We keep hearing the same thing from the crews who maintain electrical substations. To change a switch or a busbar joint they need a crane to hold the part and a basket for the fitters, and two vehicles won't fit in the bay. I want one tracked machine on outriggers that carries both a crane hook and a work basket. Bays are switched off and earthed before we drive in, so the machine needn't be insulated, but it must take the site's earth lead on an M8 lug. Think 20 machines a year.

The hook should carry 800 kg out to 3.8 m and 340 kg at 8.9 m, measured from the crane's slewing axis, and hold the 800 kg at 8 m up. The basket takes two fitters with tools, 200 kg, with its floor at 7 m or more. They board from the ground with a step of 250 mm at most. Guarding follows EN 280: rail at 1.1 m, toe board 100 mm. The machine drives through 1.5 m gates, sets up within 6.5 by 5 m, weighs under 5 t for our carrier, and puts no more than 50 kPa on the trench covers on average while driving. It should do 2 km/h on the flat and climb 1 in 5. No exhaust and no trailing lead: stay with 48 V and 10 kW, because the crews have 48 V, 20 A chargers. If power fails, the people must still get down. It lives outdoors in the rain.

Build cost should stay below 140,000 euros. We're a normal lifting-machine maker: plate and tube cutting, forming, welding, machining and painting in house, with outside firms for castings, forgings, gears, mouldings, hydraulics and electronics.

## Design

**What the load does to a narrow machine**

1. *Mass and tipping.* I budget 3,700 kg and size for 16% more, 4,292 kg. On its tracks alone the machine would fall over. With 340 kg at 8.9 m, and the crane's axis 0.32 m off the deck's centre, the load turns it with 340 × 9.81 × (8.9 + 0.32 − 0.665) = 28.5 kN m. Its weight resists with 3,700 × 9.81 × 0.665 = 24.1 kN m. The outriggers put the ankle pins 1.97 m from the centreline. The load then gives 24 kN m against 72 kN m, less what both booms and the loaded basket take off. Lifting is therefore allowed only on all four legs, and driving only with the booms stowed.

2. *Tracks.* Two 300 mm belts with 1,750 mm between wheel centres give 42.1 kN / 1.05 m² = 40 kPa. A 1 in 5 ramp asks 8.3 kN, plus about 4 kN of rolling drag. Two drives of 1,750 N m on a 195 mm pitch radius pull 17.9 kN.

**Two booms that must meet at one joint**

3. *Three slewing axes.* Two booms fixed to one turntable would always approach from the same relative angle. I put each on its own pedestal, 730 mm apart, on a common deck. The pedestals turn 200° and the deck turns endlessly, so only the deck needs a rotary joint.
   - The pedestals use bought worm drives, which lock themselves. The crane's gives 190 N m × 85 × 0.3 = 4.8 kN m. With the chassis 3° out of level, load and boom ask about 3 kN m.
   - The deck runs on a 1,220 mm ball ring. A 23-tooth pinion on a 96-tooth wheel turns 1,500 N m into 6.3 kN m. Both booms over one side at 3° ask about 4 kN m.

4. *Crane boom.* Two folding arms would need 4.5 m each. Five telescoping sections close from 8,920 to 3,120 mm at the head sheave, so I telescope.
   - Each section is a 4 mm shell with a half-round belly and a welded top plate, 8 mm on the first and 5 mm on the rest. The next section lies in a nylon saddle that lines the whole belly, so neither is pressed out of round.
   - Three 60 mm rams move sections two to four. A chain round a roller on the third ram draws out the fifth, which saves a fourth ram of 27 kg. That ram then carries the fifth section's load twice: 2 × (7.85 + 7.85) = 31 kN, against 49 kN at 175 bar.

5. *Crane luffing.* The 125 mm ram pushes 215 kN at 175 bar. Its arm is 539 mm with the boom level and 316 mm at 78°, so it gives 116 and 68 kN m. Load and boom ask about 55 and 20 kN m.

6. *Basket boom.* Its pivot stands at 2,460 mm, so beyond its ram a level basket boom passes about 250 mm over the level crane. It dips 20° to bring the basket to the ground.
   - Four bevelled box sections, with one 40 mm ram for each moving section, give the reach.
   - The 80 mm luff ram gives 27 kN m at the bottom of the dip and 32 kN m level. Basket, people and boom ask about 25 kN m.
   - The basket is aluminium. A steel floor alone would add 26 kg at 6.8 m, or 1.7 kN m.

7. *Keeping the floor level.* Hoses to the basket would have to pay out 4 m with the boom. A small electric power pack in the basket feeds the levelling ram instead, and only a cable runs out to the basket. 200 kg asks 1.4 kN m at mid-basket and 2.6 kN m at the far rail. A 60 mm bore would give 2.9 kN m on the ram's shortest arm, which leaves next to nothing for the basket itself. The bore is therefore 70 mm: 2.9 × (70² − 30²) / (60² − 30²) = 4.3 kN m. That makes the ram a third slower, so the basket boom luffs at only 1.35° a second, or the floor would tilt.

**Legs that pass a gate**

8. Each leg swings, lifts, folds at the knee and slides out. Only the lift is powered. Powering the rest would add twelve hydraulic axes for movements made once per site, so those are pinned by hand.
   - At 210 bar the 90 mm ram holds 133.6 kN × 334 / 1,803 = 24.7 kN at the foot.
   - That foot, 2.02 m from the swing pin, pulls on bushes 120 mm apart with about 416 kN. Beside the bearing a 20 mm lower beam flange would carry 416,000 / 1,672 = 249 MPa. S355 this thick yields at 345 MPa, only 1.39 times that, and lifting gear asks 1.5. Both beam flanges are therefore 25 mm: 416,000 / 2,090 = 199 MPa, which leaves the lower one 1.73 times. The upper one takes the same force as a push, but a lock hole and the stop's slot leave it 1,180 mm² beside the pin: 353 MPa if all of it passed there. How much goes straight into the beam has to be worked out, or that flange made thicker.
   - Each foot plate is centred under its ankle pin. Set 67 mm off, further than a sixth of its 220 mm, it would lift at one edge and press unevenly.

**Steel and processes for 20 a year**

9. The cost aim decides the steel. High-strength plate would save weight, but S355 stays under 5 t and is the cheaper stock. Volume rules out casting patterns and forging dies for the structure.

- Frame, track, pedestal and boom plates: laser-cut S355, welded; pin holes bored after welding where they must line up.
- Boom shells: cut and formed, with the belly's radius in the fold.
- Rails and thighs: sawn hollow section. The cross members' 140 × 90, the shins' 150 × 120 and the sliders' 138 × 108 mm aren't stock sizes, so these have to be folded from plate and welded.
- Pins: turned 42CrMo4 with circlip grooves. Sheaves: turned.
- Slew wheel and pinion: hobbed 42CrMo4.
- Pads and saddles: machined PA6.
- Guard rails: bent aluminium tube.
- Bought: rams, travel drives, belts, rollers, slewing units, winch, valves, pump set, batteries, sensors.

**Oil, current and getting down**

10. Two 48 V, 50 Ah packs feed a 10 kW pump. A hand valve serves legs, tracks and deck; its carry-over passes the rotary joint to a valve bank in each pedestal. Hoses run through the open centres of the worm drives. Reels carry the length sensors, and the basket boom's reel also carries the basket's cable. Hand pumps and valve overrides lower the booms without power.

**Order of assembly and service**

1. Weld and bore the frame; bolt on the track frames; lever on the belts.
2. Fit pump, batteries, valves and tank, then the legs.
3. Fit gearbox, rotary joint, ring, deck and worm drives.
4. Bolt on the crane's pedestal. Nest its boom on a bench from the inside out, laying the inner hoses, chain and return rope on the way, pin it on with its ram and add the hook. Then do the same with the column and the basket boom.
5. Add basket, the other hoses and the cables; fill, bleed, proof-load.

The battery under the deck comes out downward on its tray. Crane side pads adjust from outside.

**Check against the brief**

- 800 kg to 3.8 m, 340 kg at 8.9 m: the crane's ram forces suffice; the largest load on one foot, with both booms over it, has still to be set against the 24.7 kN that its ram holds; structure and stability to be tested by proof load. Both booms loaded and fully out over one side leave little reserve against tipping. The controller must limit the two booms together; how far has to be worked out at 3,700 kg, and it costs reach when both work on one side.
- Hook height with 800 kg at 3.8 m: met, 9.1 m.
- Basket floor: met, 8.05 m and more. 200 kg: to be tested. Standing at the far rail, it asks 2.6 of the levelling ram's 4.3 kN m. The 70 mm bore and the 100 mm toe boards add 3 kg at 6.5 m, or 0.2 kN m, and the gate will add more; the luff ram's 27 kN m against about 25 at the bottom of the dip must be worked out again with it.
- Boarding step: missed. The floor is 184 mm up with the boom out, but fitters must step over the toe board at 284 mm. A self-closing gate that opens inward and takes its toe board with it must bring the step down to 184 mm; whether it swings clear of the console with two fitters aboard is still to be checked.
- Guard rail: met, at least 1,110 mm. Toe board: met, 100 mm. But the model has no gate, so fitters climb through the rails.
- Gate: met, 1,330 mm with the legs turned fore and aft.
- Set-up area: met over the feet, 5.74 by 4.25 m; missed over the stowed booms, which are 7.1 m from end to end. Can your bays spare that length above the feet, or must the booms stow steeper and taller?
- Mass: 3,700 kg budgeted, about 4,280 kg by a sum of the pieces; to be weighed.
- Ground pressure: met, 40 kPa mean.
- Speed: met by calculation, 2.4 km/h at 25 L/min per track. Ramp: to be tested.
- 48 V, 10 kW, 20 A charging, M8 earth screw: met. Earth path from the screw to both booms: to be tested.
- Lowering without power and rain: to be tested.
- Cost: not costed. S355, cut plate, bought drives and hand-pinned legs serve it, but suppliers' prices and shop hours must be added up against the 140,000 euros.

Weak spots I accept:
- 4.8 kWh lasts 29 minutes at full power.
- At its ram's limit a foot presses on the ground with 24.7 kN / 0.0484 m² = 510 kPa, so soft ground and trench covers need mats, which aren't in the model yet. What may your covers bear under a foot? The mats' size follows from that.
- The slew motors have little room; the supplier must confirm their size.
- The nylon buttons under the hoist rope wear, and are inspected with it.

Until the boom limit, the foot load and the upper beam flange are worked out, the cost is added up, the mats are sized, the gate is designed and the length of the stowed booms is settled, the model that follows isn't released for building.

design.py (build123d, millimetres) builds the pieces and their assembly, and ends with product, the parts list, where each made piece names the folder of its shop programs. Its other words: bodies: what moves as one, the first standing still; joins: how the copies of a body hold; joints: a tree, each at 0 in the pose drawn; stops: copies that meet at the end of a range; loops: pins that close a linkage; couples: gears, screws, belts and cables; rolls: how it runs on the floor; cables: drawn only; order: each copy with the way it comes from, and how far; show: about six seconds of the product at work; along: threaded on before the wire is fixed; carries: the load of its use; yearly: how many are made in a year; spec: the ratings, loads, sizes and flows of such a product; drives: what moves each axis; tools: tool points with their payload. Part 1 of 5:

FILE: design.py
"""Two-boom substation crawler: a hook boom and a basket boom on one slewing deck, on tracks and four outriggers."""

import math
from collections import defaultdict, namedtuple
from functools import cache

from build123d import *


# ---------------------------------------------------------------- sizes
# Tracks
TRACK_Y, WHEEL_X, WHEEL_Z = 515, 875, 225
BELT_W, BELT_T, BELT_LINKS, BELT_PITCH_R = 300, 45, 54, 195
WHEEL_R = WHEEL_Z - BELT_T
SPROCKET_TEETH, SPROCKET_T, DRIVE_PCD, DRIVE_HUB, DRIVE_MOTOR = 14, 25, 204, 170, 150
ROLLER_R, ROLLER_XS = 75, [-550 + 306 * k for k in range(5)]
ROLLER_Z = BELT_T + ROLLER_R
TRACK_GAP, TRACK_PLATE, OUTER_PLATE, TRACK_REAR, TRACK_NOSE, TRACK_LOW, TRACK_TOP = 180, 10, 8, -660, 980, 95, 350
TENSION_X, TENSION_Z, YOKE_X, YOKE_T = 330, 260, 665, 10
RIB_L, RIB_H, RIBS = 350, 45, [((-885, 335), 0), ((-885, 106), 8)]  # rear end and rise; the lower one passes over a roller's bolt
MEMBER_XS, MEMBER_W, MEMBER_H, MEMBER_WALL, MEMBER_FLANGE = (-400, 520), 140, 90, 5, 12
MEMBER_BOLTS = [(x, z) for x in (-98, 98) for z in (225, 315)]
MEMBER_HALF = TRACK_Y - TRACK_GAP / 2 - TRACK_PLATE - MEMBER_FLANGE

# Frame
FRAME_HALF, FRAME_LOW, FRAME_TOP, RAIL_Y, RAIL_W, RAIL_WALL = 1365, 360, 540, 290, 100, 8
BAY = RAIL_Y - RAIL_W / 2
BELLY_T, COVER_T, LEDGE, LEDGE_T, RAIL_CAP_T = 8, 3, 30, 5, 10
COVER_SCREWS = {"rear": (-860, -540), "front": (620, 1150)}
PIVOT_X, PIVOT_Y, BEAM_W, BEAM_TOP, BEAM_FLANGE, BEAM_WEB, POST_D = 1285, 540, 160, 700, 25, 12, 152
BEAM_INSIDE = BEAM_W - 2 * (8 + BEAM_WEB)  # between the webs
BEAM_CLEAR = BEAM_TOP - FRAME_TOP - 2 * BEAM_FLANGE
TANK_X, TANK_L, TANK_W, TANK_H, TANK_T, TANK_FOOT = -1203, 275, 790, 169, 3, 6
TANK_FILLER, TANK_PORTS, TANK_SCREW_X, PORT_THREAD, BOSS_HOLE, BOSS_H, ADAPTER_H = (140, -110), [(140, 150), (140, -150)], -910, (33, 2), 44, 17, 8
HAND_VALVE_Y, HAND_VALVE_BOLTS = 40, [(x, y) for x in (-45, 45) for y in (-192, 192)]
FILTER_AT, FILTER_BOLTS, FILTER_PORTS, LEG_HOSE_Z = (48, 400), [(-90, 0), (90, 0)], (14, 66, 100), 432
LEG_LEAD_OFF = 8  # the lead of a leg's pressure sensors lies under its hoses
BATTERY, BATTERY_XS, BATTERY_BOLTS = (300, 300, 150), (-176, -720), [(x, y) for x in (-60, 60) for y in (-120, 120)]
TRAY_T, TRAY_BOLTS, EARTH_SCREW = 6, [(x, y) for x in (-110, 110) for y in (-170, 170)], (1290, 160)
PUMP_X, PUMP_BOLTS = 1125, [(x, y) for x in (-110, 40) for y in (-122, 122)]
INVERTER_AT, INVERTER_BOLTS = (720, -60), [(-105, 0), (105, 0)]
CHASSIS_BOX_AT, CHASSIS_TILT_AT, TILT_SCREWS, PANEL_X, PANEL_Z, PANEL_T = (720, 115), (900, 120), (-25, 25), 1320, 480, 4
PANEL = {"Charge socket": -140, "Key switch": -70, "Stop button": 0, "Radio receiver": 100}  # across the front end

# Outriggers. Places are (out, up) from the swing axis; along the thigh from its pin; along the shin from the knee's lock.
LEG_ANGLE, SWING, SWING_PIN, SWING_LOCK, SWING_LOCK_R, SWING_STOP = 45, 45, 60, 20, 58, 16
BRACKET_GAP, BRACKET_T, BRACKET_BACK, BRACKET_THROAT, JAW_T, JAW_PLAY = 180, 12, -85, 88, 20, 1
LIFT_AT, LEG_RAM_AT, LIFT_RANGE = (220, 505), (0, 785), (-20, 60)
THIGH_RISE, THIGH, THIGH_WALL, THIGH_ENDS, KNEE_T = 25.5, 140, 6, (-60, 807), 12
KNEE_LOCK, KNEE_AT, THIGH_RAM_AT = (930, 0), (915, -205), (880, 220)
SHIN_DROP, SHIN_H, SHIN_W, SHIN_WALL, SHIN_UP, SHIN_ENDS, SHIN_CHEEK_T, KNEE_R = 41, 150, 120, 5, 25, (45, 800), 8, 100
KNEE_BEND = THIGH_RISE + SHIN_DROP
KNEE_FOLD = 180 - KNEE_BEND
KNEE_STOP, KNEE_STOP_R, KNEE_STOP_ANGLE, STOW_R, STOW_ANGLE = 12, 42, -100, 74, 45
SLEEVE_FROM, SLIDER_ENDS, SLIDER_TRAVEL, SLIDER_LOCK, SLIDER_STOP, STOP_PAD_T, FOOT_PIN = 630, (560, 1290), 400, 700, 600, 10, 1255
SLIDER_H, SLIDER_W = SHIN_H - 2 * SHIN_WALL - 2, SHIN_W - 2 * SHIN_WALL - 2
FOOT, FOOT_T, FOOT_LUG_T = 220, 12, 10

# Deck
DECK_X, DECK_TURN, DECK_D, DECK_LOBES, DECK_Z, DECK_T, DECK_BORE = 40, 1, 1310, (1430, 750), 780, 25, 130
DECK_TOP = DECK_Z + DECK_T
SEAT_D, SEAT_T, DRUM_D, DRUM_WALL, DRUM_TOP, DRUM_FLANGE = 1060, 15, 965, 10, 670, (1120, 940, 20)
SEAT_TOP, RING_Z = FRAME_TOP + SEAT_T, DRUM_TOP + DRUM_FLANGE[2]
RING_OD, RING_RACE, RING_ID, RING_BOLTS, OUTER_PCD, INNER_PCD = 1220, 1100, 990, 24, 1160, 1040
MODULE, WHEEL_TEETH, PINION_TEETH, BACKLASH = 6, 96, 23, 0.3
GEAR_Z, GEAR_W, PINION_W, GEAR_BORE, GEAR_PCD, GEAR_POSTS, GEAR_LUG = 685, 50, 54, 510, 470, 8, 50
PINION_X, PINION_BORE, KEY, GEARBOX_PCD = MODULE * (WHEEL_TEETH + PINION_TEETH) / 2, 60, (18, 11, 50), 184
ROTARY_PCD, ROTARY_ARM = 164, -105
RISER_TOP, RISER_LID, RISER_WALL, TURRET_Z = 935, 25, 10, 1050

# A worm slew drive: its place on the deck, the way that its worm lies, the turn of its boom, and its diameters
Slew = namedtuple("Slew", "x worm_way turn riser body bore foot_pcd feet ring_bore hub pcd angles worm_at worm casing ratio")
CRANE_SLEW = Slew(-320, 0, 185.8, 377, 456, 250, 295, 16, 330, 420, 390, range(15, 360, 30), 257, 80, 110, 85)
LIFT_SLEW = Slew(410, 21, 95, 280, 374, 160, 210, 12, 242, 324, 290, [s * a for s in (1, -1) for a in (20, 65, 90, 115, 160)], 206, 60, 90, 61)
WORM_Z, WORM_ENDS, MOTOR_PCD, MOTOR_PORT, RISER_HOLE_Z = 55, (-185, 115), 92, 175, 52
WORM_SOCKET, SOCKET_PLAY = 20, 0.3  # across the flats: the motor's hexagon floats in the worm

# Crane. Places on a boom are (along, up) from its pivot, with all sections out.
CRANE_BASE_T, CRANE_GAP, CRANE_CHEEK_T, CRANE_FRONT, CRANE_BACK = 25, 310, 8, 80, -262
CRANE_PIVOT, CRANE_RAM_AT, WINCH_AT, WINCH_PCD, WINCH_R = (-65, 1660), (215, 1180), (-45, 1350), 70, 90
CRANE_LUFF, LUFF_MOST, CRANE_RAM_PIN, DOUBLER_T = 65.3, 78, (1550, -110), 10
Section = namedtuple("Section", "tail mouth width low top lid")
CRANE = [Section(0, 2150, 270, 40, 447, 8), Section(1580, 3840, 246, 75, 431, 5), Section(3160, 5560, 222, 110, 418, 5),
         Section(4740, 7145, 198, 145, 405, 5), Section(6400, 9024, 174, 180, 392, 5)]
CRANE_STROKE, BOOM_WALL, CRANE_BULKHEAD_T, COLLAR_T, COLLAR_CHEEK_T = 1450, 4, 20, 10, 12
COLLARS = [[(2040, 185), (2138, 185), (2095, 510, 25), (1850, 520, 15), (1850, 440), (1975, 430)],
           [(3690, 205), (3828, 205), (3815, 500, 40), (3645, 645, 12), (3615, 600, 20), (3620, 410)],
           [(5430, 228), (5548, 228), (5560, 410), (5600, 470, 15), (5440, 630, 15), (5400, 620, 12), (5400, 400)],
           [(7040, 250), (7133, 250), (7170, 350), (7300, 410, 40), (7260, 515, 40), (7040, 400)]]
ADJUSTERS = [[(2085, 220), (2050, 380)], [(3760, 242), (3735, 345)], [(5495, 264), (5485, 345)], [(7100, 287), (7095, 355)]]
GUIDES, GUIDE_D, BRIDGES = [(1900, 485), (3700, 470), (5475, 453), (7230, 445)], 20, (2070, 3795, 5540)
MOUTH_BUTTONS, TOP_BUTTONS, BUTTON_AT, BUTTON_D, SPIGOT, BARB = (2105, 3755, 5543, 7100), (38, 72, 106), 55, 32, 18, 0.3
ADJUSTER_D, ADJUSTER_L, PAD_GAP, PAD_PLAY = 16, 35, 8, 0.5
ROPE_BUTTONS = (2133, 3823, 5512, 7128)  # on top of each mouth: they keep the rope off its edge
SLIDE_ON, SLIDE_FROM, SLIDE_L, SLIDE_W, SLIDE_TAPER, SLIDE_SCREWS, SLIDE_SCREW_TOP = (1, 2), 24, 160, 32, 1, (30, 80, 130), 5.5
SADDLE_L, SADDLE_BACK, SADDLE_SCREWS = 60, 15, (32, 58)
HEAD_T, HEAD_R, HEAD_SHEAVES, DEAD_END, HEAD_BOSS, SHEAVE_R, SHEAVE_W = 8, 112, [(8920, 316), (8920, 34)], (8935, -85), 44, 88, 20
TAIL_SHEAVE, TAIL_SHEAVE_R, TAIL_SHEAVE_W, ROPE_D, HOOK_DROP, HOIST = (-78, 414), 64, 20, 8, 330, (-100, 8900)

# Basket boom
LIFT_BASE_T, COLUMN_GAP, COLUMN_T, COLUMN_FRONT, COLUMN_BACK, HATCH = 20, 200, 8, 60, -118, (1330, 1730)
LIFT_PIVOT, LIFT_RAM_AT, LIFT_LUFF, LIFT_RAM_PIN, LIFT_AXIS = (-50, 2460), (135, 1180), 75.5, (350, -110), 205
LIFT_DIP = 20  # below level, where the basket comes to the ground for boarding
Tube = namedtuple("Tube", "tail mouth width height wall")
LIFT = [Tube(-160, 1660, 175, 200, 5), Tube(1265, 3110, 151, 176, 5), Tube(2690, 4560, 127, 152, 5), Tube(4115, 5940, 103, 128, BOOM_WALL)]
LIFT_STROKE, LIFT_CHAMFER, LIFT_BEND, LIFT_RINGS, LIFT_BULKHEAD_T = 1335, 19, 8, (10, 100), 12
PAD_L, PAD_LEG, PAD_FROM, PAD_SCREWS, PAD_SCREW_L, CORNER_PLAY = 60, 40, 15, (15, 45), 14, 0.7
TIP_AT, TIP_RAM_PIN, TIP_GAP, TIP_T = (6130, 240), (6026, 318), 80, 10
TIP_HUB_WALL, TIP_HUB_SEAT, TIP_HUB_SINK = 11, 21, 36
REEL_CABLE, TIP_CABLE, REEL_BOLTS, REEL_UP, REEL_OFF = (-38, 0), (-26, 22), [(-72, -30), (72, -30)], 22, 10

# Basket, from its pivot
BASKET_L, BASKET_W, BASKET_R, BASKET_BACK, FLOOR_Z, FLOOR_T = 1290, 800, 130, 68, -405, 5
BASKET_X = BASKET_BACK + BASKET_L / 2
RAIL_D, MID_RAIL_D, TOP_RAIL_Z, MID_RAIL_Z, TOE_H, BACK_W, BACK_T = 30, 25, 700, 160, 100, 660, 6
BEARER_GAP, BEARER_T, LEVEL_RAM_AT = 200, 12, (-35, 605)
CONSOLE_AT, CONSOLE, CONSOLE_H, CONSOLE_T, DOOR_BACK = (742, 102), 225, 1080, 3, 45
DOOR_SCREWS, STOP_AT, STICKS, PACK_Z, CONSOLE_BOX_Z, RIVET_NUT_D = (100, 980), 1010, (-50, 50), 230, 620, 9

# Rams with cross-tube eyes: bore, tube, rod, pin, width of each eye, barrel length, where its collar stands, closed length, stroke, its valve's side
Ram = namedtuple("Ram", "bore tube rod pin foot head barrel collar closed stroke valve")
LEG_RAM = Ram(90, 105, 45, 35, 178, 138, 580, 505, 615, 465, 1)
CRANE_RAM = Ram(125, 146, 100, 50, 308, 268, 1130, 1060, 1310, 680, 1)
LIFT_RAM = Ram(80, 95, 45, 40, 198, 173, 900, 850, 1055, 550, -1)
LEVEL_RAM = Ram(70, 80, 30, 30, 198, 78, 420, 390, 490, 210, 1)

# Telescope rams: each has its flange on the bulkhead of the section that it moves. Seats are (across, up, roll) in the boom
Inner = namedtuple("Inner", "bore tube rod nose closed stroke flange ear screw end_screw")
CRANE_INNER, CRANE_SEATS = Inner(60, 70, 40, 1640, 110, CRANE_STROKE, 16, 50, 10, 16), [(-44, 346, 0), (44, 346, 0), (0, 258, 0)]
LIFT_INNER, LIFT_SEATS = Inner(40, 48, 25, 1470, 78, LIFT_STROKE, 12, 34, 8, 12), [(-20, 33, 90), (-20, -33, 90), (20, 0, 0)]

# The crane's last section is drawn out by a leaf chain round a roller on the third ram's nose, and drawn in by a rope
CHAIN_Z, CHAIN_H, CHAIN_AXLE, CHAIN_LANE, CHAIN_ROLLER, FORK, ANCHOR = CRANE_SEATS[2][1], 18, 1850, 56, (74, 32), (33, 48), (22, 34, 50)
RETURN_AT, RETURN_LANE, RETURN_R, RETURN_W, RETURN_ROPE, STUD_L = (-44, 178), -48, 34, 12, 5, 95

# Controls
BOARD, BOARD_HOLES, BOARD_Z = (120, 80, 1.6), [(x, y) for x in (-55, 55) for y in (-35, 35)], 12
BOX, BOX_BOLTS, LID_SCREWS = (156, 96, 42), [(-40, 0), (40, 0)], [(x, y) for x in (-71, 71) for y in (-41, 41)]
BANK_BOLTS, CRANE_BANK_Z, CRANE_BOX_Z, LIFT_BANK_Z, LIFT_BOX_Z = [(-60, 0), (60, 0)], 1150, 1305, 1440, 1620

# Standard parts
PITCH = {3: 0.5, 4: 0.7, 5: 0.8, 6: 1, 8: 1.25, 10: 1.5, 12: 1.75, 16: 2}
CLEAR = {3: 3.4, 4: 4.5, 5: 5.5, 6: 6.6, 8: 9, 10: 11, 12: 13.5, 16: 17.5}
CAP_HEAD = {3: (5.5, 2.5), 4: (7, 3), 5: (8.5, 4), 6: (10, 5), 8: (13, 6), 10: (16, 8), 12: (18, 10), 16: (24, 14)}  # ISO 4762: head, key
HEX_HEAD = {8: (13, 5.3), 10: (16, 6.4), 12: (18, 7.5), 16: (24, 10)}  # ISO 4017: flats, height
LOCK_NUT = {12: (10.8, 14.4), 16: (14.8, 19.6)}  # ISO 7040: height of the hexagon, and in all
CIRCLIP = {20: (1.2, 19, 1.3, 4), 25: (1.2, 23.9, 1.3, 4.4), 30: (1.5, 28.6, 1.6, 5), 35: (1.5, 33, 1.6, 5.6),
           40: (1.75, 37.5, 1.85, 6), 50: (2, 47, 2.15, 6.9), 60: (2, 57, 2.15, 7.4)}  # DIN 471: thickness, groove, its width, lug
BUSH = {20: (23, 20), 25: (28, 25), 30: (34, 20), 40: (44, 40), 50: (55, 40), 60: (65, 40)}  # ISO 3547 wrapped bushes: outside, length
HUB = {30: (54, BEARER_GAP - 2), 40: (66, 40), 50: (76, 40), 60: (76, 40)}  # outside, length
PIN_PLAY, PIN_END_PLAY, PIN_HEAD, PIN_TIP, WELD_GAP = 0.08, 0.7, 6, 8, 0.2
EDGE_BREAK = 0.4  # on the cut edges that a hand meets
PANEL_HOLE, WASHER_T = 22.3, 1.6  # IEC 60947-5-1, ISO 7089
GROMMETS = {"Rail grommet": (32, RAIL_WALL), "Riser grommet": (40, RISER_WALL + 2), "Pedestal grommet": (60, 10), "Column grommet": (40, 6), "Floor grommet": (50, FLOOR_T)}  # hole, wall

X, Y, Z = Vector(1, 0, 0), Vector(0, 1, 0), Vector(0, 0, 1)
ON_BASE = (Align.CENTER, Align.CENTER, Align.MIN)
CUT = Mode.SUBTRACT


# ---------------------------------------------------------------- drawing aids
def polar(radius, angle, about=(0, 0)):
    return about[0] + radius * math.cos(math.radians(angle)), about[1] + radius * math.sin(math.radians(angle))


def circle_of(diameter, count, start=0):
    return [polar(diameter / 2, start + 360 * k / count) for k in range(count)]


def swung(point, angle, about=(0, 0)):
    """A place on a link that is pinned at about and stands at that angle."""
    return polar(math.hypot(*point), angle + math.degrees(math.atan2(point[1], point[0])), about)


def facing(at, way):
    """The place whose z points that way."""
    return Plane(at, x_dir=Y if abs(Vector(way).X) > 0.9 else X, z_dir=way).location


def outline(*corners):
    """A polygon; a third number rounds that corner."""
    with BuildSketch() as sketch:
        Polygon(*[c[:2] for c in corners], align=None)
        for x, y, radius in (c for c in corners if len(c) == 3):
            fillet(sketch.vertices().sort_by_distance((x, y, 0))[0], radius)
    return sketch.sketch


def wrapped(*nodes):
    """An outline drawn anticlockwise through corners (x, y) and round lobes (x, y, radius); a negative radius is a hollow."""
    nodes = [(*n, 0)[:3] for n in nodes]
    runs = []
    for (x0, y0, r0), (x1, y1, r1) in zip(nodes, nodes[1:] + nodes[:1]):
        out = math.degrees(math.atan2(y1 - y0, x1 - x0) - math.asin((r1 - r0) / math.hypot(x1 - x0, y1 - y0))) - 90
        runs.append((polar(r0, out, (x0, y0)), polar(r1, out, (x1, y1))))
    with BuildSketch() as sketch:
        with BuildLine():
            for (start, end), (on, _) in zip(runs, runs[1:] + runs[:1]):
                Line(start, end)
                if math.dist(end, on) > 1e-6:
                    TangentArc(end, on, tangent=Vector(end) - Vector(start))
        make_face()
    return sketch.sketch


def strip(corners, thickness, radius):
    """The section of a folded sheet, whose middle runs through the corners; radius is the inside of its bends."""
    points, middle = [Vector(c) for c in corners], radius + thickness / 2
    ways = [(b - a).normalized() for a, b in zip(points, points[1:])]
    backs = [0, *(middle * math.tan(math.radians(a.get_angle(b)) / 2) for a, b in zip(ways, ways[1:])), 0]
    with BuildSketch() as sketch:
        with BuildLine():
            ends = []
            for shift in (thickness / 2, -thickness / 2):
                runs = [(points[k] + w * backs[k] + Z.cross(w) * shift, points[k + 1] - w * backs[k + 1] + Z.cross(w) * shift) for k, w in enumerate(ways)]
                for k, (start, end) in enumerate(runs):
                    if (end - start).length > 1e-6:
                        Line(start, end)
                    if k + 1 < len(runs):
                        TangentArc(end, runs[k + 1][0], tangent=ways[k])
                ends.append((runs[0][0], runs[-1][1]))
            for a, b in zip(*ends):
                Line(a, b)
        make_face()
    return sketch.sketch


def holes(diameter, *places):
    """Round holes in the sketch in hand."""
    with Locations(*places):
        Circle(diameter / 2, mode=CUT)


def bores(rows):
    """Holes in the part in hand: (diameter, mouth, way in, depth)."""
    for diameter, mouth, way, depth in rows:
        with Locations(facing(mouth, way)):
            Cylinder(diameter / 2, depth, align=ON_BASE, mode=CUT)


def barrel(diameter, start, way, length):
    with Locations(facing(start, way)):
        Cylinder(diameter / 2, length, align=ON_BASE)


def block(xs, ys, zs, mode=Mode.ADD):
    with Locations((sum(xs) / 2, sum(ys) / 2, sum(zs) / 2)):
        Box(abs(xs[1] - xs[0]), abs(ys[1] - ys[0]), abs(zs[1] - zs[0]), mode=mode)


def turned(*profile):
    """Revolves (radius, z) corners about z, into the part in hand."""
    revolve(Plane.XZ * outline(*profile), Axis.Z)


def break_edges(plate, faces=(0, -1)):
    """Chamfers the outline of the plate in hand, on its lower (0) and upper (-1) face."""
    levels = plate.faces().filter_by(Plane.XY).sort_by(Axis.Z)
    chamfer([edge for k in faces for edge in levels[k].outer_wire().edges()], EDGE_BREAK)


def box_tube(width, height, wall, radius, start, end):
    """A hollow section along x, into the part in hand."""
    with BuildSketch(Plane.YZ.offset(start)) as section:
        RectangleRounded(width, height, radius)
        RectangleRounded(width - 2 * wall, height - 2 * wall, radius - wall, mode=CUT)
    extrude(section.sketch, end - start, X)


def round_tube(outside, wall, length):
    with BuildPart() as tube:
        with BuildSketch():
            Circle(outside / 2)
            Circle(outside / 2 - wall, mode=CUT)
        extrude(amount=length)
    return tube.part


def round_bar(diameter, length):
    with BuildPart() as bar:
        Cylinder(diameter / 2, length)
    return bar.part


def flat(xs, ys, thickness, *drilled):
    """A rectangular plate; drilled: (diameter, places)."""
    with BuildPart() as plate:
        with BuildSketch():
            with Locations((sum(xs) / 2, sum(ys) / 2)):
                Rectangle(xs[1] - xs[0], ys[1] - ys[0])
            for diameter, places in drilled:
                holes(diameter, *places)
        extrude(amount=thickness)
    return plate.part


def folded(corners, thickness, radius, start, end):
    """A folded sheet along x, into the part in hand."""
    extrude(Plane.YZ.offset(start) * strip(corners, thickness, radius), end - start, X)


def about(centre, places):
    return [(centre[0] + x, centre[1] + y) for x, y in places]


def both(half):
    return -half, half


# ---------------------------------------------------------------- standard parts
@cache
def cap_screw(d, length):
    head, key = CAP_HEAD[d]
    with BuildPart() as screw:
        turned((0, -length), (d / 2 - 0.5, -length), (d / 2, 0.5 - length), (d / 2, 0), (head / 2, 0), (head / 2, 0.9 * d), (head / 2 - 0.1 * d, d), (0, d))
        with BuildSketch(Plane.XY.offset(d)):
            RegularPolygon(key / 2, 6, major_radius=False)
        extrude(amount=-0.55 * d, mode=CUT)
    return screw.part


@cache
def hex_bolt(d, length):
    flats, height = HEX_HEAD[d]
    with BuildPart() as bolt:
        with BuildSketch():
            RegularPolygon(flats / 2, 6, major_radius=False)
        extrude(amount=height)
        turned((0, -length), (d / 2 - 0.6, -length), (d / 2, 0.6 - length), (d / 2, 0), (0, 0))
    return bolt.part


@cache
def sunk_screw(d, length):
    with BuildPart() as screw:
        turned((0, -length), (d / 2 - 0.6, -length), (d / 2, 0.6 - length), (d / 2, -0.62 * d), (1.12 * d, 0), (0, 0))
        with BuildSketch():
            RegularPolygon(0.32 * d, 6, major_radius=False)
        extrude(amount=-0.44 * d, mode=CUT)
    return screw.part


def nut(d, flats, height, insert=0):
    with BuildPart() as body:
        with BuildSketch():
            RegularPolygon(flats / 2, 6, major_radius=False)
        extrude(amount=height)
        if insert:
            Cylinder(0.45 * flats, insert, align=ON_BASE)
        bores([(d, (0, 0, 0), Z, height + insert)])
    return body.part


@cache
def lock_nut(d):
    return nut(d, HEX_HEAD[d][0], *LOCK_NUT[d])


def make_adjuster_nut():
    return nut(ADJUSTER_D, HEX_HEAD[ADJUSTER_D][0], ADJUSTER_D / 2)


def make_stud_nut():
    return nut(8, HEX_HEAD[8][0], 6.8)


def make_panel_nut():
    return nut(22, 27, 5)


def make_washer():
    return round_tube(16, 3.8, WASHER_T)


@cache
def circlip(d):
    thickness, groove, _, lug = CIRCLIP[d]
    with BuildPart() as ring:
        with BuildSketch():
            with Locations((0, 0.15 * lug)):
                Circle(groove / 2 + 0.6 * lug)
            with Locations((0, -groove / 2 - 0.3 * lug)):
                Rectangle(2.6 * lug, 1.3 * lug)
                Rectangle(0.9 * lug, 2 * lug, mode=CUT)
            Circle(groove / 2, mode=CUT)
        extrude(amount=thickness)
    return ring.part


@cache
def bush(d):  # it comes a tenth over size, and is drawn as pressed in
    outside, length = BUSH[d]
    with BuildPart() as sleeve:
        turned((d / 2, 0), (outside / 2 - 0.4, 0), (outside / 2, 1), (outside / 2, length - 1), (outside / 2 - 0.4, length), (d / 2, length))
    return sleeve.part


@cache
def lock_pin(d, grip):
    """A pin with a knob."""  # the sprung ball in its tip, which keeps it in, is not drawn
    radius = d / 2 - 0.2
    with BuildPart() as pin:
        turned((0, -grip), (radius - 2, -grip), (radius, 3 - grip), (radius, 0), (radius + 4, 0), (radius + 4, 5), (7, 5), (7, 16), (radius + 3, 18), (radius + 3, 26), (0, 26))
    return pin.part


def make_rivet_nut():
    return round_tube(RIVET_NUT_D, (RIVET_NUT_D - 6) / 2, 13)


def grommet(name):
    hole, wall = GROMMETS[name]
    bore, seat, lip = hole / 2 - 4, hole / 2, hole / 2 + 2
    with BuildPart() as ring:
        turned((bore, 3), (bore, -wall - 3), (seat, -wall - 3), (lip, -wall), (seat, -wall), (seat, 0), (lip + 2, 0), (lip + 2, 3, 2))
    return ring.part


def make_cable_gland():
    with BuildPart() as gland_body:
        with BuildSketch():
            RegularPolygon(9.5, 6, major_radius=False)
        extrude(amount=19)
        turned((0, -TIP_T), (8, -TIP_T), (8, 19), (6, 25), (0, 25))
        bores([(7, (0, 0, 25), -Z, 25 + TIP_T)])
    return gland_body.part


def make_pad_adjuster():
    with BuildPart() as screw:
        turned((0, 0), (6.5, 0), (6.5, 3), (ADJUSTER_D / 2, 4), (ADJUSTER_D / 2, ADJUSTER_L), (0, ADJUSTER_L))
        with BuildSketch(Plane.XY.offset(ADJUSTER_L)):
            RegularPolygon(4, 6, major_radius=False)
        extrude(amount=-8, mode=CUT)
    return screw.part


def make_pinion_key():
    with BuildPart() as key:
        with BuildSketch(Plane.YZ):
            Rectangle(KEY[0], KEY[2])
        extrude(amount=KEY[1])
    return key.part


# ---------------------------------------------------------------- pins and hubs
PINS = {"Swing pin": (SWING_PIN, BEAM_TOP - FRAME_TOP + 2 * (JAW_T + JAW_PLAY)),
        "Lift pin": (40, BRACKET_GAP + 2 * BRACKET_T),
        "Leg ram pin": (LEG_RAM.pin, BRACKET_GAP + 2 * BRACKET_T),
        "Knee pin": (LEG_RAM.pin, THIGH + 2 * KNEE_T),
        "Foot pin": (25, SLIDER_W + 2 + 2 * FOOT_LUG_T),
        "Crane pin": (CRANE_RAM.pin, CRANE_GAP + 2 * CRANE_CHEEK_T),
        "Crane ram pin": (CRANE_RAM.pin, CRANE[0].width + 2 * DOUBLER_T),
        "Head pin": (30, CRANE[-1].width + 2 * HEAD_T),
        "Tail pin": (20, TAIL_SHEAVE_W + 2 + 2 * HEAD_T),
        "Roller pin": (25, FORK[1]),
        "Return pin": (20, RETURN_W + 2 + 2 * HEAD_T),
        "Column pin": (LIFT_RAM.pin, COLUMN_GAP + 2 * COLUMN_T),
        "Lift ram pin": (LIFT_RAM.pin, LIFT[0].width + 2 * COLUMN_T),
        "Basket pin": (LEVEL_RAM.pin, BEARER_GAP + 2 * BEARER_T),
        "Tip pin": (LEVEL_RAM.pin, TIP_GAP + 2 * TIP_T)}  # hole, grip


def pivot_pin(name):
    """A headed pin with a DIN 471 groove; the head bears at z = 0."""
    d, grip = PINS[name]
    _, groove, width, _ = CIRCLIP[d]
    radius, near = (d - PIN_PLAY) / 2, -grip - PIN_END_PLAY
    tip = near - width - PIN_TIP
    with BuildPart() as pin:
        turned((0, tip), (radius - 1, tip), (radius, tip + 2), (radius, near - width), (groove / 2, near - width), (groove / 2, near),
               (radius, near), (radius, 0), (d / 2 + 4, 0), (d / 2 + 4, PIN_HEAD), (0, PIN_HEAD))
    return pin.part


def hub(d):
    """A ring that is welded into a plate and then bored for a wrapped bush."""
    outside, length = HUB[d]
    seat = BUSH[d][0] / 2
    with BuildPart() as ring:
        turned((seat, 0), (outside / 2, 0), (outside / 2, length - 1), (outside / 2 - 1, length), (seat + 1, length), (seat, length - 1))
    return ring.part


def make_swing_pin():
    return pivot_pin("Swing pin")


def make_lift_pin():
    return pivot_pin("Lift pin")


def make_leg_ram_pin():
    return pivot_pin("Leg ram pin")


def make_knee_pin():
    return pivot_pin("Knee pin")


def make_foot_pin():
    return pivot_pin("Foot pin")


def make_crane_pin():
    return pivot_pin("Crane pin")


def make_crane_ram_pin():
    return pivot_pin("Crane ram pin")


def make_head_pin():
    return pivot_pin("Head pin")


def make_tail_pin():
    return pivot_pin("Tail pin")


def make_roller_pin():
    return pivot_pin("Roller pin")


def make_return_pin():
    return pivot_pin("Return pin")


def make_column_pin():
    return pivot_pin("Column pin")


def make_lift_ram_pin():
    return pivot_pin("Lift ram pin")


def make_basket_pin():
    return pivot_pin("Basket pin")


def make_tip_pin():
    return pivot_pin("Tip pin")


def make_hub_30():
    """One tube through both cheeks of the tip, with a seat for a bush in each end."""
    (outside, length), seat = HUB[30], BUSH[30][0] / 2
    end = [(outside / 2, 0), (TIP_HUB_SINK / 2, 0), (seat, TIP_HUB_SINK / 2 - seat), (seat, TIP_HUB_SEAT), (outside / 2 - TIP_HUB_WALL, TIP_HUB_SEAT + 0.5)]
    with BuildPart() as tube:
        turned(*end, *[(r, length - z) for r, z in end[::-1]])
    return tube.part


def make_hub_40():
    return hub(40)


def make_hub_50():
    return hub(50)


def make_hub_60():
    return hub(60)


# ---------------------------------------------------------------- tracks
def belt_links():
    """(x, y, outward angle) of each drive pocket on the pitch line, from the back of the sprocket round."""
    quarter = math.pi * BELT_PITCH_R / 2
    half = 2 * quarter + 2 * WHEEL_X
    for k in range(BELT_LINKS // 2):
        run = 2 * half * k / BELT_LINKS
        straight = min(max(run - quarter, 0), 2 * WHEEL_X)
        angle = 180 + math.degrees((run - straight) / BELT_PITCH_R)
        x, y = polar(BELT_PITCH_R, angle, (straight - WHEEL_X, 0))
        yield from ((x, y, angle), (-x, -y, angle + 180))


def make_track_belt():
    with BuildPart() as belt:
        with BuildSketch():
            SlotCenterToCenter(2 * WHEEL_X, 2 * WHEEL_Z)
            SlotCenterToCenter(2 * WHEEL_X, 2 * WHEEL_R, mode=CUT)
        extrude(amount=BELT_W / 2, both=True)
        with Locations(*[Location((x, y, 0), (0, 0, a)) * Pos(-4, 0, 0) for x, y, a in belt_links()]):  # between the steel cores
            Box(34, 40, SPROCKET_T + 7, mode=CUT)
    return belt.part


def make_sprocket():
    with BuildPart() as sprocket:
        with BuildSketch():
            Circle(WHEEL_R)
            with PolarLocations(0, SPROCKET_TEETH):
                add(outline((WHEEL_R - 5, -17), (WHEEL_R + 23, -9, 5), (WHEEL_R + 23, 9, 5), (WHEEL_R - 5, 17)))
            holes(DRIVE_HUB + 0.6, (0, 0))
            holes(CLEAR[12], *circle_of(DRIVE_PCD, 8))
        extrude(amount=SPROCKET_T)
    return sprocket.part


SPROCKET_SEAT = (TRACK_GAP - SPROCKET_T) / 2
TAPPED = {"Travel drive": [(12, (x, y, 0), Z, 15) for x, y in circle_of(DRIVE_PCD, 6)],
          "Travel drive hub": [(12, (x, y, SPROCKET_SEAT), -Z, 22) for x, y in circle_of(DRIVE_PCD, 8)],
          "Roller shaft": [(16, Z * s * TRACK_GAP / 2, -Z * s, 30) for s in both(1)],
          "Idler shaft": [(16, Z * s * (TRACK_GAP / 2 - 1 - YOKE_T), -Z * s, 30) for s in both(1)],
          "Track adjuster": [(16, (0, 0, 0), Z, 30), (16, (0, 0, YOKE_X - TENSION_X), -Z, 30)]}  # the tapped holes of bought units


def make_travel_drive():
    with BuildPart() as case:
        turned((0, -135), (62, -135), (DRIVE_MOTOR / 2, -122), (DRIVE_MOTOR / 2, 0), (120, 0), (120, 15), (55, 15), (55, 50), (68, 50), (68, 130), (0, 130))
        bores(TAPPED["Travel drive"])
    return case.part


def make_travel_drive_hub():
    with BuildPart() as hub_case:
        turned((55.1, 17), (DRIVE_HUB / 2, 17), (DRIVE_HUB / 2, SPROCKET_SEAT - 22), (120, SPROCKET_SEAT - 22), (120, SPROCKET_SEAT), (DRIVE_HUB / 2, SPROCKET_SEAT),
               (DRIVE_HUB / 2, 160), (78, 168), (40, 168), (40, 178), (0, 178), (0, 130.1), (68.1, 130.1), (68.1, 49.9), (55.1, 49.9))
        bores(TAPPED["Travel drive hub"])
    return hub_case.part


def wheel_shaft(name, half, wheel_half):
    with BuildPart() as shaft:
        turned((0, -half), (28, -half), (28, -wheel_half - 0.2), (20, -wheel_half - 0.2), (20, wheel_half + 0.2), (28, wheel_half + 0.2), (28, half), (0, half))
        bores(TAPPED[name])
    return shaft.part


def make_roller_shaft():
    return wheel_shaft("Roller shaft", TRACK_GAP / 2, 85)


def make_roller():
    with BuildPart() as roller:
        turned((20.05, -85), (ROLLER_R, -85, 5), (ROLLER_R, -35, 5), (35, -30), (35, 30), (ROLLER_R, 35, 5), (ROLLER_R, 85, 5), (20.05, 85))
    return roller.part


def make_idler_shaft():
    return wheel_shaft("Idler shaft", TRACK_GAP / 2 - 1 - YOKE_T, 55)


def make_idler():
    half = [(20.05, 55), (45, 55), (45, 25), (60, 8), (WHEEL_R - 25, 8), (WHEEL_R - 15, 25), (WHEEL_R, 25, 4)]
    with BuildPart() as idler:
        turned(*[(r, -z, *f) for r, z, *f in half], *half[::-1])
    return idler.part


def make_track_adjuster():  # grease cylinder inside its recoil spring
    length = YOKE_X - TENSION_X
    with BuildPart() as adjuster:
        turned((0, 0), (48, 0), (48, 12), (30, 12), (30, 220), (48, 220), (48, 232), (22, 232), (22, length), (0, length))
        with Locations(*[(0, 0, 25 + 26 * k) for k in range(8)]):
            Torus(37, 10)
        bores(TAPPED["Track adjuster"])
    return adjuster.part


TRACK_NOSE_LINE = [(TRACK_NOSE - 90, TRACK_LOW, 30), (TRACK_NOSE, TRACK_LOW + 90, 30), (TRACK_NOSE, TRACK_TOP - 20, 20), (TRACK_NOSE - 40, TRACK_TOP, 20)]


def track_plate(inner):
    with BuildPart() as plate:
        with BuildSketch():
            if inner:
                add(outline((-WHEEL_X, TRACK_LOW), *TRACK_NOSE_LINE, (-WHEEL_X, TRACK_TOP)))
                with Locations((-WHEEL_X, WHEEL_Z)):
                    Circle(135)
                holes(DRIVE_MOTOR + 1, (-WHEEL_X, WHEEL_Z))
                holes(CLEAR[12], *about((-WHEEL_X, WHEEL_Z), circle_of(DRIVE_PCD, 6)))
                holes(CLEAR[12], *[p for x in MEMBER_XS for p in about((x, 0), MEMBER_BOLTS)])
                with Locations((-125, 245), (155, 245)):
                    SlotOverall(230, 110, mode=CUT)
            else:
                add(outline((TRACK_REAR, TRACK_LOW, 10), *TRACK_NOSE_LINE, (TRACK_REAR, TRACK_TOP, 10)))
            holes(CLEAR[16], *[(x, ROLLER_Z) for x in ROLLER_XS])
            with Locations((WHEEL_X - 10, WHEEL_Z)):  # guides the idler
                SlotCenterToCenter(60, CAP_HEAD[16][0] + 0.6, mode=CUT)
        extrude(amount=TRACK_PLATE if inner else OUTER_PLATE)
    return plate.part


def make_inner_track_plate():
    return track_plate(True)


def make_outer_track_plate():
    return track_plate(False)


def make_track_roof():
    return flat((TRACK_REAR + 10, YOKE_X - 10), both(TRACK_GAP / 2), 5)


def make_drive_rib():
    """Two stand behind each inner plate, and hold the overhung sprocket square against the belt's pull."""
    snipe = RIB_H - TRACK_PLATE
    with BuildPart() as rib:
        with BuildSketch():
            Polygon((0, 0), (RIB_L, 0), (RIB_L, TRACK_PLATE), (RIB_L - snipe, RIB_H), (snipe, RIB_H), (0, TRACK_PLATE), align=None)
        extrude(amount=TRACK_PLATE)
    return rib.part


def make_track_bulkhead():
    return flat(both(TRACK_GAP / 2), (TENSION_Z - 55, TRACK_TOP - 16), TRACK_PLATE, (CLEAR[16], [(0, TENSION_Z)]))


def make_yoke_back():
    return flat(both(TRACK_GAP / 2 - 1 - YOKE_T), (TENSION_Z - 50, TENSION_Z + 35), YOKE_T, (CLEAR[16], [(0, TENSION_Z)]))


def make_yoke_arm():
    with BuildPart() as arm:
        with BuildSketch():
            add(wrapped((YOKE_X - 8, WHEEL_Z - 25), (WHEEL_X, WHEEL_Z, 25), (YOKE_X + 40, TENSION_Z + 42), (YOKE_X - 8, TENSION_Z + 42)))
            holes(CLEAR[16], (WHEEL_X, WHEEL_Z))
        extrude(amount=YOKE_T)
    return arm.part


# ---------------------------------------------------------------- frame
def make_cross_member():
    with BuildPart() as member:
        box_tube(MEMBER_W, MEMBER_H, MEMBER_WALL, 10, *both(MEMBER_HALF))
    return member.part


def make_member_flange():
    return flat(both(122), (200, FRAME_LOW), MEMBER_FLANGE, (CLEAR[12], MEMBER_BOLTS), (10, [(0, FRAME_LOW - 50)]))


def make_belly_plate():
    with BuildPart() as plate:
        with BuildSketch():
            add(outline((-1200, -RAIL_Y - 20, 20), (1310, -RAIL_Y - 20, 20), (1310, RAIL_Y + 20, 20), (-1200, RAIL_Y + 20, 20)))
            with Locations((PUMP_X, 0)):
                RectangleRounded(310, 200, 20, mode=CUT)
            with Locations((-1040, 0), (DECK_X + 60, 0)):  # hose way and hand hole
                RectangleRounded(200, 360, 40, mode=CUT)
            with Locations((BATTERY_XS[0], 0)):  # the pack under the deck comes out downward
                RectangleRounded(BATTERY[0] + 4, BATTERY[1] + 4, 10, mode=CUT)
            holes(CLEAR[8], *about((BATTERY_XS[1], 0), BATTERY_BOLTS))
            holes(8, EARTH_SCREW, *about((PUMP_X, 0), PUMP_BOLTS), *about(INVERTER_AT, INVERTER_BOLTS), *about((BATTERY_XS[0], 0), TRAY_BOLTS))
            holes(6, *about(CHASSIS_TILT_AT, [(x, 0) for x in TILT_SCREWS]))
            holes(CLEAR[6], *about(CHASSIS_BOX_AT, BOX_BOLTS))
        extrude(amount=BELLY_T)
    return plate.part


def make_battery_tray():
    return flat(both(BATTERY[0] / 2), both(BATTERY[1] / 2 + 35), TRAY_T, (CLEAR[8], BATTERY_BOLTS + TRAY_BOLTS))


def make_frame_rail():
    top = (FRAME_TOP - FRAME_LOW) / 2
    with BuildPart() as rail:
        box_tube(RAIL_W, 2 * top, RAIL_WALL, 12, *both(FRAME_HALF))
        bores([(8, (TANK_SCREW_X, y, top), -Z, RAIL_WALL) for y in both(18)])
        bores([(GROMMETS["Rail grommet"][0], (x, -RAIL_W, LEG_HOSE_Z - FRAME_LOW - top), Y, 2 * RAIL_W) for x in both(PIVOT_X)])  # for the legs' hoses
    return rail.part


def make_rail_cap():
    """Two stand in each end of a rail, under the edges of the crossbeam, and take the legs' twist."""
    inset = 2 * (RAIL_WALL + WELD_GAP)
    with BuildPart() as cap:
        with BuildSketch():
            RectangleRounded(RAIL_W - inset, FRAME_TOP - FRAME_LOW - inset, 5)
        extrude(amount=RAIL_CAP_T)
    return cap.part


def make_cover_ledge():
    with BuildPart() as ledge:
        with BuildSketch(Plane.YZ):
            Polygon((0, 0), (LEDGE, 0), (LEDGE, LEDGE_T), (LEDGE_T, LEDGE_T), (LEDGE_T, LEDGE), (0, LEDGE), align=None)
        extrude(amount=1200, both=True)
        bores([(5, (s * x, LEDGE / 2 + 2, 0), Z, LEDGE_T) for xs in COVER_SCREWS.values() for x in xs for s in both(1)])
    return ledge.part


def bay_cover(end, ends):
    with BuildPart() as cover:
        with BuildSketch():
            with Locations((sum(ends) / 2, 0)):
                Rectangle(ends[1] - ends[0], 2 * BAY - 2)
            holes(SEAT_D + 4, (DECK_X, 0))
            holes(CLEAR[5], *[(x, y) for x in COVER_SCREWS[end] for y in both(BAY - LEDGE / 2 - 2)])
        extrude(amount=COVER_T)
    return cover.part


def make_rear_cover():
    return bay_cover("rear", (TANK_X + TANK_L + 2, DECK_X - DRUM_D / 2 - 5))


def make_front_cover():
    return bay_cover("front", (DECK_X + DRUM_D / 2 + 5, PIVOT_X - BEAM_W / 2 - 2))


def make_filter_plate():
    return flat(both(BAY), (FRAME_LOW + 15, FRAME_LOW + 105), 8, (CLEAR[10], about(FILTER_AT, FILTER_BOLTS)), (26, [(y, FILTER_AT[1]) for y in FILTER_PORTS]))


def make_switch_panel():
    return flat(both(BAY), (FRAME_LOW + 70, FRAME_TOP - 15), PANEL_T, (PANEL_HOLE, [(y, PANEL_Z) for y in PANEL.values()]))


def beam_flange(upper, valve=False):
    with BuildPart() as flange:
        with BuildSketch():
            SlotCenterToCenter(2 * PIVOT_Y, BEAM_W, rotation=90)
            for s in both(1):
                pivot = (0, s * PIVOT_Y)
                holes(HUB[SWING_PIN][0] + 2 * WELD_GAP, pivot)
                if upper:  # three places for the lock, and the stop's slot
                    holes(SWING_LOCK, *[polar(SWING_LOCK_R, s * LEG_ANGLE + 180 + a, pivot) for a in (-SWING, 0, SWING)])
                    SlotArc(Edge.make_three_point_arc(*[polar(SWING_LOCK_R, s * LEG_ANGLE + a, pivot) for a in (-SWING, 0, SWING)]), SWING_STOP + 0.4, mode=CUT)
            if valve or not upper:  # the hand valve's hoses come up through the beam
                with Locations((0, -HAND_VALVE_Y)):
                    SlotOverall(370, 56, rotation=90, mode=CUT)
            if valve:
                holes(10, *about((0, -HAND_VALVE_Y), HAND_VALVE_BOLTS))
        extrude(amount=BEAM_FLANGE)
    return flange.part


def make_lower_beam_flange():
    return beam_flange(False)


def make_front_beam_flange():
    return beam_flange(True)


def make_rear_beam_flange():
    return beam_flange(True, valve=True)


def make_beam_web():
    """It runs from post to post."""
    return flat(both(PIVOT_Y - math.sqrt(POST_D ** 2 - BEAM_INSIDE ** 2) / 2), (0, BEAM_CLEAR), BEAM_WEB)


def make_pivot_post():
    return round_tube(POST_D, 6, BEAM_CLEAR)


def make_seat_plate():
    with BuildPart() as seat:
        with BuildSketch():
            Circle(SEAT_D / 2)
            holes(130, (0, 0))
            holes(151, (PINION_X, 0))
            holes(250, *[polar(300, a) for a in (60, 120, 180, 240, 300)])
            holes(12, (ROTARY_ARM, 0), *about((PINION_X, 0), circle_of(GEARBOX_PCD, 6, 30)))
        extrude(amount=SEAT_T)
    return seat.part


def make_drum():
    return round_tube(DRUM_D, DRUM_WALL, DRUM_TOP - SEAT_TOP)


def make_drum_flange():
    with BuildPart() as flange:
        with BuildSketch():
            Circle(DRUM_FLANGE[0] / 2)
            holes(DRUM_FLANGE[1], (0, 0))
            holes(16, *circle_of(INNER_PCD, RING_BOLTS))
        extrude(amount=DRUM_FLANGE[2])
    return flange.part


# ---------------------------------------------------------------- oil and power
TANK_BEND = 4
TANK_TROUGH = [(-TANK_L / 2 + TANK_T / 2, TANK_H - TANK_T), (-TANK_L / 2 + TANK_T / 2, TANK_T / 2), (TANK_L / 2 - TANK_T / 2, TANK_T / 2), (TANK_L / 2 - TANK_T / 2, TANK_H - TANK_T)]


def make_tank_trough():
    with BuildPart() as trough:
        folded(TANK_TROUGH, TANK_T, TANK_BEND, *both(TANK_W / 2 - TANK_T))
        bores([(BOSS_HOLE, (y, TANK_L / 2 - x, 0), Z, TANK_T) for x, y in TANK_PORTS])
    return trough.part


def make_tank_end():
    with BuildPart() as end:
        with BuildSketch():
            add(outline((-TANK_L / 2, 0, TANK_BEND + TANK_T), (TANK_L / 2, 0, TANK_BEND + TANK_T), (TANK_L / 2, TANK_H - TANK_T), (-TANK_L / 2, TANK_H - TANK_T)))
        extrude(amount=TANK_T)
    return end.part


def make_tank_top():
    return flat((0, TANK_L), both(TANK_W / 2), TANK_T, (BOSS_HOLE, [TANK_FILLER]))


def make_tank_foot():
    return flat((TANK_X + 15, TANK_SCREW_X + 16), both(34), TANK_FOOT, (CLEAR[8], [(TANK_SCREW_X, y) for y in both(18)]))


def make_tank_boss():
    port, spigot = PORT_THREAD[0] / 2, BOSS_HOLE / 2 - WELD_GAP
    with BuildPart() as boss:
        turned((port, -TANK_T), (spigot, -TANK_T), (spigot, 0), (26, 0), (26, BOSS_H - 1), (25, BOSS_H), (port, BOSS_H))
    return boss.part


def make_port_adapter():
    with BuildPart() as adapter:
        with BuildSketch():
            RegularPolygon(20.5, 6, major_radius=False)
        extrude(amount=ADAPTER_H)
        barrel(PORT_THREAD[0], (0, 0, 0), -Z, BOSS_H)
        bores([(20, (0, 0, ADAPTER_H), -Z, ADAPTER_H + BOSS_H)])
    return adapter.part


def make_breather_cap():
    with BuildPart() as cap:
        turned((0, -BOSS_H), (PORT_THREAD[0] / 2, -BOSS_H), (PORT_THREAD[0] / 2, 0), (24, 0), (24, 11, 4), (0, 11))
    return cap.part


SPOOLS = [-156 + 52 * k for k in range(7)]
TAPPED |= {"Filter block": [(10, (x, y, 0), Z, 22) for x, y in FILTER_BOLTS],
           "Battery": [(8, (x, y, 0), Z, 16) for x, y in BATTERY_BOLTS],
           "Valve bank": [(8, (x, y, 0), Z, 20) for x, y in BANK_BOLTS],
           "Level pump": [(8, (x, y, 0), Z, 20) for x, y in BANK_BOLTS],
           "Control box": [(6, (x, y, 0), Z, 8.5) for x, y in BOX_BOLTS] + [(3, (x, y, BOARD_Z), -Z, 8) for x, y in BOARD_HOLES] + [(4, (x, y, BOX[2]), -Z, 12) for x, y in LID_SCREWS]}


def make_hand_valve():
    with BuildPart() as valve:
        block(both(80), both(210), (0, 14))
        block(both(80), both(180), (14, 105))
        for y in SPOOLS:
            barrel(9, (-62, y, 105), Z, 92)
            with Locations((-62, y, 203)):
                Sphere(12)
        bores([(CLEAR[10], (x, y, 0), Z, 14) for x, y in HAND_VALVE_BOLTS])
    return valve.part


def make_filter_block():
    with BuildPart() as body:
        block(both(122), (-100, 35), (0, 175))
        barrel(30, (0, -100, 65), -Y, 40)  # filter bowl's drain
        barrel(16, (-70, -100, 12), -Y, 60)  # relief valve
        bores(TAPPED["Filter block"])
    return body.part


def make_battery():
    with BuildPart() as pack:
        Box(*BATTERY, align=ON_BASE)
        fillet(pack.edges().filter_by(Axis.Z), 10)
        for y in both(40):
            barrel(20, (0, y, BATTERY[2]), Z, 15)
        bores(TAPPED["Battery"])
    return pack.part


def make_pump_set():
    with BuildPart() as pump:
        barrel(176, (-145, 0, -4), X, 215)  # motor
        block((70, 145), both(50), (-88, 50))  # gear pump
        block((-130, 60), both(140), (0, 10))
        block((-110, -30), both(35), (70, 105))  # terminals
        bores([(CLEAR[8], (x, y, 0), Z, 10) for x, y in PUMP_BOLTS])
    return pump.part


def make_motor_controller():
    with BuildPart() as unit:
        block(both(118), both(75), (0, 8))
        block(both(92), both(75), (8, 80))
        bores([(CLEAR[8], (x, y, 0), Z, 8) for x, y in INVERTER_BOLTS])
    return unit.part


def make_valve_bank():
    with BuildPart() as bank:
        block(both(75), both(28), (0, 75))
        for x in (-54, -18, 18, 54):
            barrel(32, (x, -62, 26), Y, 124)  # coils
        bores(TAPPED["Valve bank"])
    return bank.part


def make_level_pump():
    with BuildPart() as pump:
        block(both(72), both(30), (0, 100))
        barrel(80, (0, 30, 52), Y, 140)  # motor
        barrel(96, (0, -30, 52), -Y, 110)  # tank
        bores(TAPPED["Level pump"])
    return pump.part


GLANDS, GLAND_Z, PLUG_Y = [-45, -15, 15, 45], 20, -30


def make_control_box():
    with BuildPart() as case:
        with BuildSketch():
            RectangleRounded(BOX[0], BOX[1], 7)
        extrude(amount=BOX[2])
        block(both(BOX[0] / 2 - 12), both(BOX[1] / 2 - 3), (3, BOX[2]), CUT)
        for x, y in BOARD_HOLES:
            barrel(7, (x, y, 3), Z, BOARD_Z - 3)
        for x, y in BOX_BOLTS:
            barrel(12, (x, y, 3), Z, 6.5)
        for x in GLANDS:
            barrel(18, (x, -BOX[1] / 2, GLAND_Z), -Y, 10)
        bores([(9, (x, -BOX[1] / 2 - 10, GLAND_Z), Y, 13) for x in GLANDS] + TAPPED["Control box"])
    return case.part


def make_control_box_lid():
    with BuildPart() as lid:
        with BuildSketch():
            RectangleRounded(BOX[0], BOX[1], 7)
            holes(CLEAR[4], *LID_SCREWS)
        extrude(amount=4)
    return lid.part

def make_node_board():
    with BuildPart() as board:
        with BuildSketch():
            Rectangle(*BOARD[:2])
            holes(3.2, *BOARD_HOLES)
        extrude(amount=BOARD[2])
    return board.part


def make_stop_button():
    with BuildPart() as button:
        turned((0, -13), (11, -13), (11, 0), (14.75, 0), (14.75, 11), (9, 11), (9, 20), (20, 20), (20, 39, 9), (0, 39))
    return button.part


def make_stop_contacts():
    with BuildPart() as contacts:
        Cylinder(14.5, 15, align=ON_BASE)
        block(both(10), both(19), (15, 43))
        bores([(22, (0, 0, 0), Z, 11)])
    return contacts.part


def make_key_switch():
    with BuildPart() as switch:
        turned((0, -13), (11, -13), (11, 0), (15, 0), (15, 9), (0, 9))
        block(both(1.2), both(12), (9, 38))  # key
    return switch.part


def make_key_contacts():
    return make_stop_contacts()


def make_charge_socket():
    with BuildPart() as socket:
        turned((0, -30), (9, -30), (9, -13), (11, -13), (11, 0), (16, 0), (16, 22, 3), (0, 22))
    return socket.part


def make_radio_receiver():
    with BuildPart() as receiver:
        turned((0, -13), (11, -13), (11, 0), (35, 0), (35, 30, 8), (0, 30))
    return receiver.part


def make_joystick():
    with BuildPart() as stick:
        turned((0, -13), (11, -13), (11, 0), (17, 0), (17, 5), (6, 18), (6, 28), (10, 30), (10, 42, 5), (0, 42))
    return stick.part


def make_joystick_base():
    with BuildPart() as base:
        block(both(18), both(18), (0, 35))
        bores([(22, (0, 0, 0), Z, 11)])
    return base.part


def make_inclinometer():
    with BuildPart() as sensor:
        block(both(32), both(18), (0, 4))
        block(both(18), both(18), (4, 20))
        bores([(CLEAR[6], (x, 0, 0), Z, 4) for x in TILT_SCREWS])
    return sensor.part


# ---------------------------------------------------------------- rams
def ram_floor(ram):
    return round(0.8 * ram.pin) + 18


def ram_piston(ram):
    return round(0.55 * ram.bore)


def ram_barrel(ram):
    """Its foot pin lies along y at the origin, and the rod leaves along x."""
    floor = ram_floor(ram)
    with BuildPart() as body:
        barrel(1.6 * ram.pin, (0, -ram.foot / 2, 0), Y, ram.foot)
        block((0, floor - 14), both(0.3 * ram.tube), both(0.6 * ram.pin))
        barrel(ram.tube, (floor - 14, 0, 0), X, ram.collar - floor + 14)
        gland = min(ram.barrel - ram.collar, 0.6 * ram.tube)
        barrel(1.12 * ram.tube, (ram.collar, 0, 0), X, gland)
        barrel(ram.rod + 14, (ram.collar, 0, 0), X, ram.barrel - ram.collar)
        block((floor + 25, floor + 75), both(20), (0, ram.valve * (ram.tube / 2 + 22)))  # load-holding valve
        bores([(ram.bore, (floor, 0, 0), X, ram_piston(ram) + ram.stroke), (ram.rod + 0.1, (floor, 0, 0), X, ram.barrel), (ram.pin, (0, -ram.foot / 2, 0), Y, ram.foot)])
    return body.part


def ram_rod(ram):
    """Its head pin lies along y at the origin."""
    back = ram_floor(ram) - ram.closed
    with BuildPart() as rod:
        barrel(max(1.6 * ram.pin, ram.rod + 10), (0, -ram.head / 2, 0), Y, ram.head)
        barrel(ram.rod, (back, 0, 0), X, -back)
        barrel(ram.bore - 0.1, (back, 0, 0), X, ram_piston(ram))
        bores([(ram.pin, (0, -ram.head / 2, 0), Y, ram.head)])
    return rod.part


def inner_ears(ram, seat=(0, 0, 0)):
    return [polar(ram.ear, seat[2] + angle, seat) for angle in both(90)]


def inner_barrel(ram):
    """A telescope ram: its flange bears at x = 0, the barrel runs ahead and the rod leaves behind."""
    with BuildPart() as body:
        with BuildSketch(Plane.YZ) as flange:
            add(wrapped(*[lobe for ear in inner_ears(ram) for lobe in ((*ear, ram.screw + 2), (0, 0, ram.tube / 2))]))
            holes(CLEAR[ram.screw], *inner_ears(ram))
        extrude(flange.sketch, ram.flange, -X)
        barrel(ram.tube, (0, 0, 0), X, ram.nose)
        chamfer(body.edges().sort_by(Axis.X)[-1], 6)  # finds the holes in the bulkheads ahead
        bores([(ram.bore, (60, 0, 0), X, 50 + ram.stroke), (ram.rod + 0.1, (-ram.flange, 0, 0), X, 80)])
    return body.part


def inner_rod(ram):
    """Its foot, which takes the oil, stands at x = 0."""
    length = ram.closed + 60 + ram.stroke
    with BuildPart() as rod:
        barrel(ram.rod + 12, (0, 0, 0), X, 45)
        barrel(ram.rod, (0, 0, 0), X, length)
        barrel(ram.bore - 0.1, (length, 0, 0), X, 50)
        bores([(ram.end_screw, (0, 0, 0), X, 2 * ram.end_screw)])
    return rod.part


TAPPED |= {name: [(ram.end_screw, (0, 0, 0), X, 2 * ram.end_screw)]
           for name, ram in (("Crane telescope ram rod", CRANE_INNER), ("Chain ram rod", CRANE_INNER), ("Lift telescope ram rod", LIFT_INNER))}


def make_leg_ram():
    return ram_barrel(LEG_RAM)


def make_leg_ram_rod():
    return ram_rod(LEG_RAM)


def make_crane_ram():
    return ram_barrel(CRANE_RAM)


def make_crane_ram_rod():
    return ram_rod(CRANE_RAM)


def make_lift_ram():
    return ram_barrel(LIFT_RAM)


def make_lift_ram_rod():
    return ram_rod(LIFT_RAM)


def make_level_ram():
    return ram_barrel(LEVEL_RAM)


def make_level_ram_rod():
    return ram_rod(LEVEL_RAM)


def make_crane_telescope_ram():
    return inner_barrel(CRANE_INNER)


def make_crane_telescope_ram_rod():
    return inner_rod(CRANE_INNER)


def make_chain_ram():
    ram, (slot, flats) = CRANE_INNER._replace(nose=CHAIN_AXLE + 32), FORK
    with BuildPart() as body:
        add(inner_barrel(ram))
        block((CHAIN_AXLE - 50, ram.nose), both(ram.tube), both(slot / 2), CUT)
        for s in both(1):
            block((CHAIN_AXLE - 30, ram.nose), both(ram.tube), (s * flats / 2, s * ram.tube), CUT)
        bores([(PINS["Roller pin"][0], (CHAIN_AXLE, 0, -flats / 2), Z, flats)])
    return body.part


def make_chain_ram_rod():
    return inner_rod(CRANE_INNER)


def make_lift_telescope_ram():
    return inner_barrel(LIFT_INNER)


def make_lift_telescope_ram_rod():
    return inner_rod(LIFT_INNER)


# ---------------------------------------------------------------- outriggers
JAW_LOW, JAW_HIGH = FRAME_TOP - JAW_PLAY, BEAM_TOP + JAW_PLAY
KNEE_ON_SHIN = swung((KNEE_AT[0] - KNEE_LOCK[0], KNEE_AT[1] - KNEE_LOCK[1]), KNEE_BEND)
ANKLE = swung((FOOT_PIN, SHIN_UP), -SHIN_DROP, swung(KNEE_LOCK, THIGH_RISE, LIFT_AT))


def make_bracket_cheek():
    with BuildPart() as cheek:
        with BuildSketch():
            add(wrapped((BRACKET_BACK + 30, 480, 30), (*LIFT_AT, 55), (60, 720, 140), (BRACKET_BACK + 55, 805, 55), (BRACKET_BACK, JAW_HIGH),
                        (BRACKET_THROAT - 10, JAW_HIGH - 10, -10), (BRACKET_THROAT - 10, JAW_LOW + 10, -10), (BRACKET_BACK, JAW_LOW)))
            holes(PINS["Lift pin"][0], LIFT_AT)
            holes(LEG_RAM.pin, LEG_RAM_AT)
        extrude(amount=BRACKET_T)
    return cheek.part


JAW = (BRACKET_BACK + 2, BRACKET_THROAT + 22), both(BRACKET_GAP / 2), JAW_T
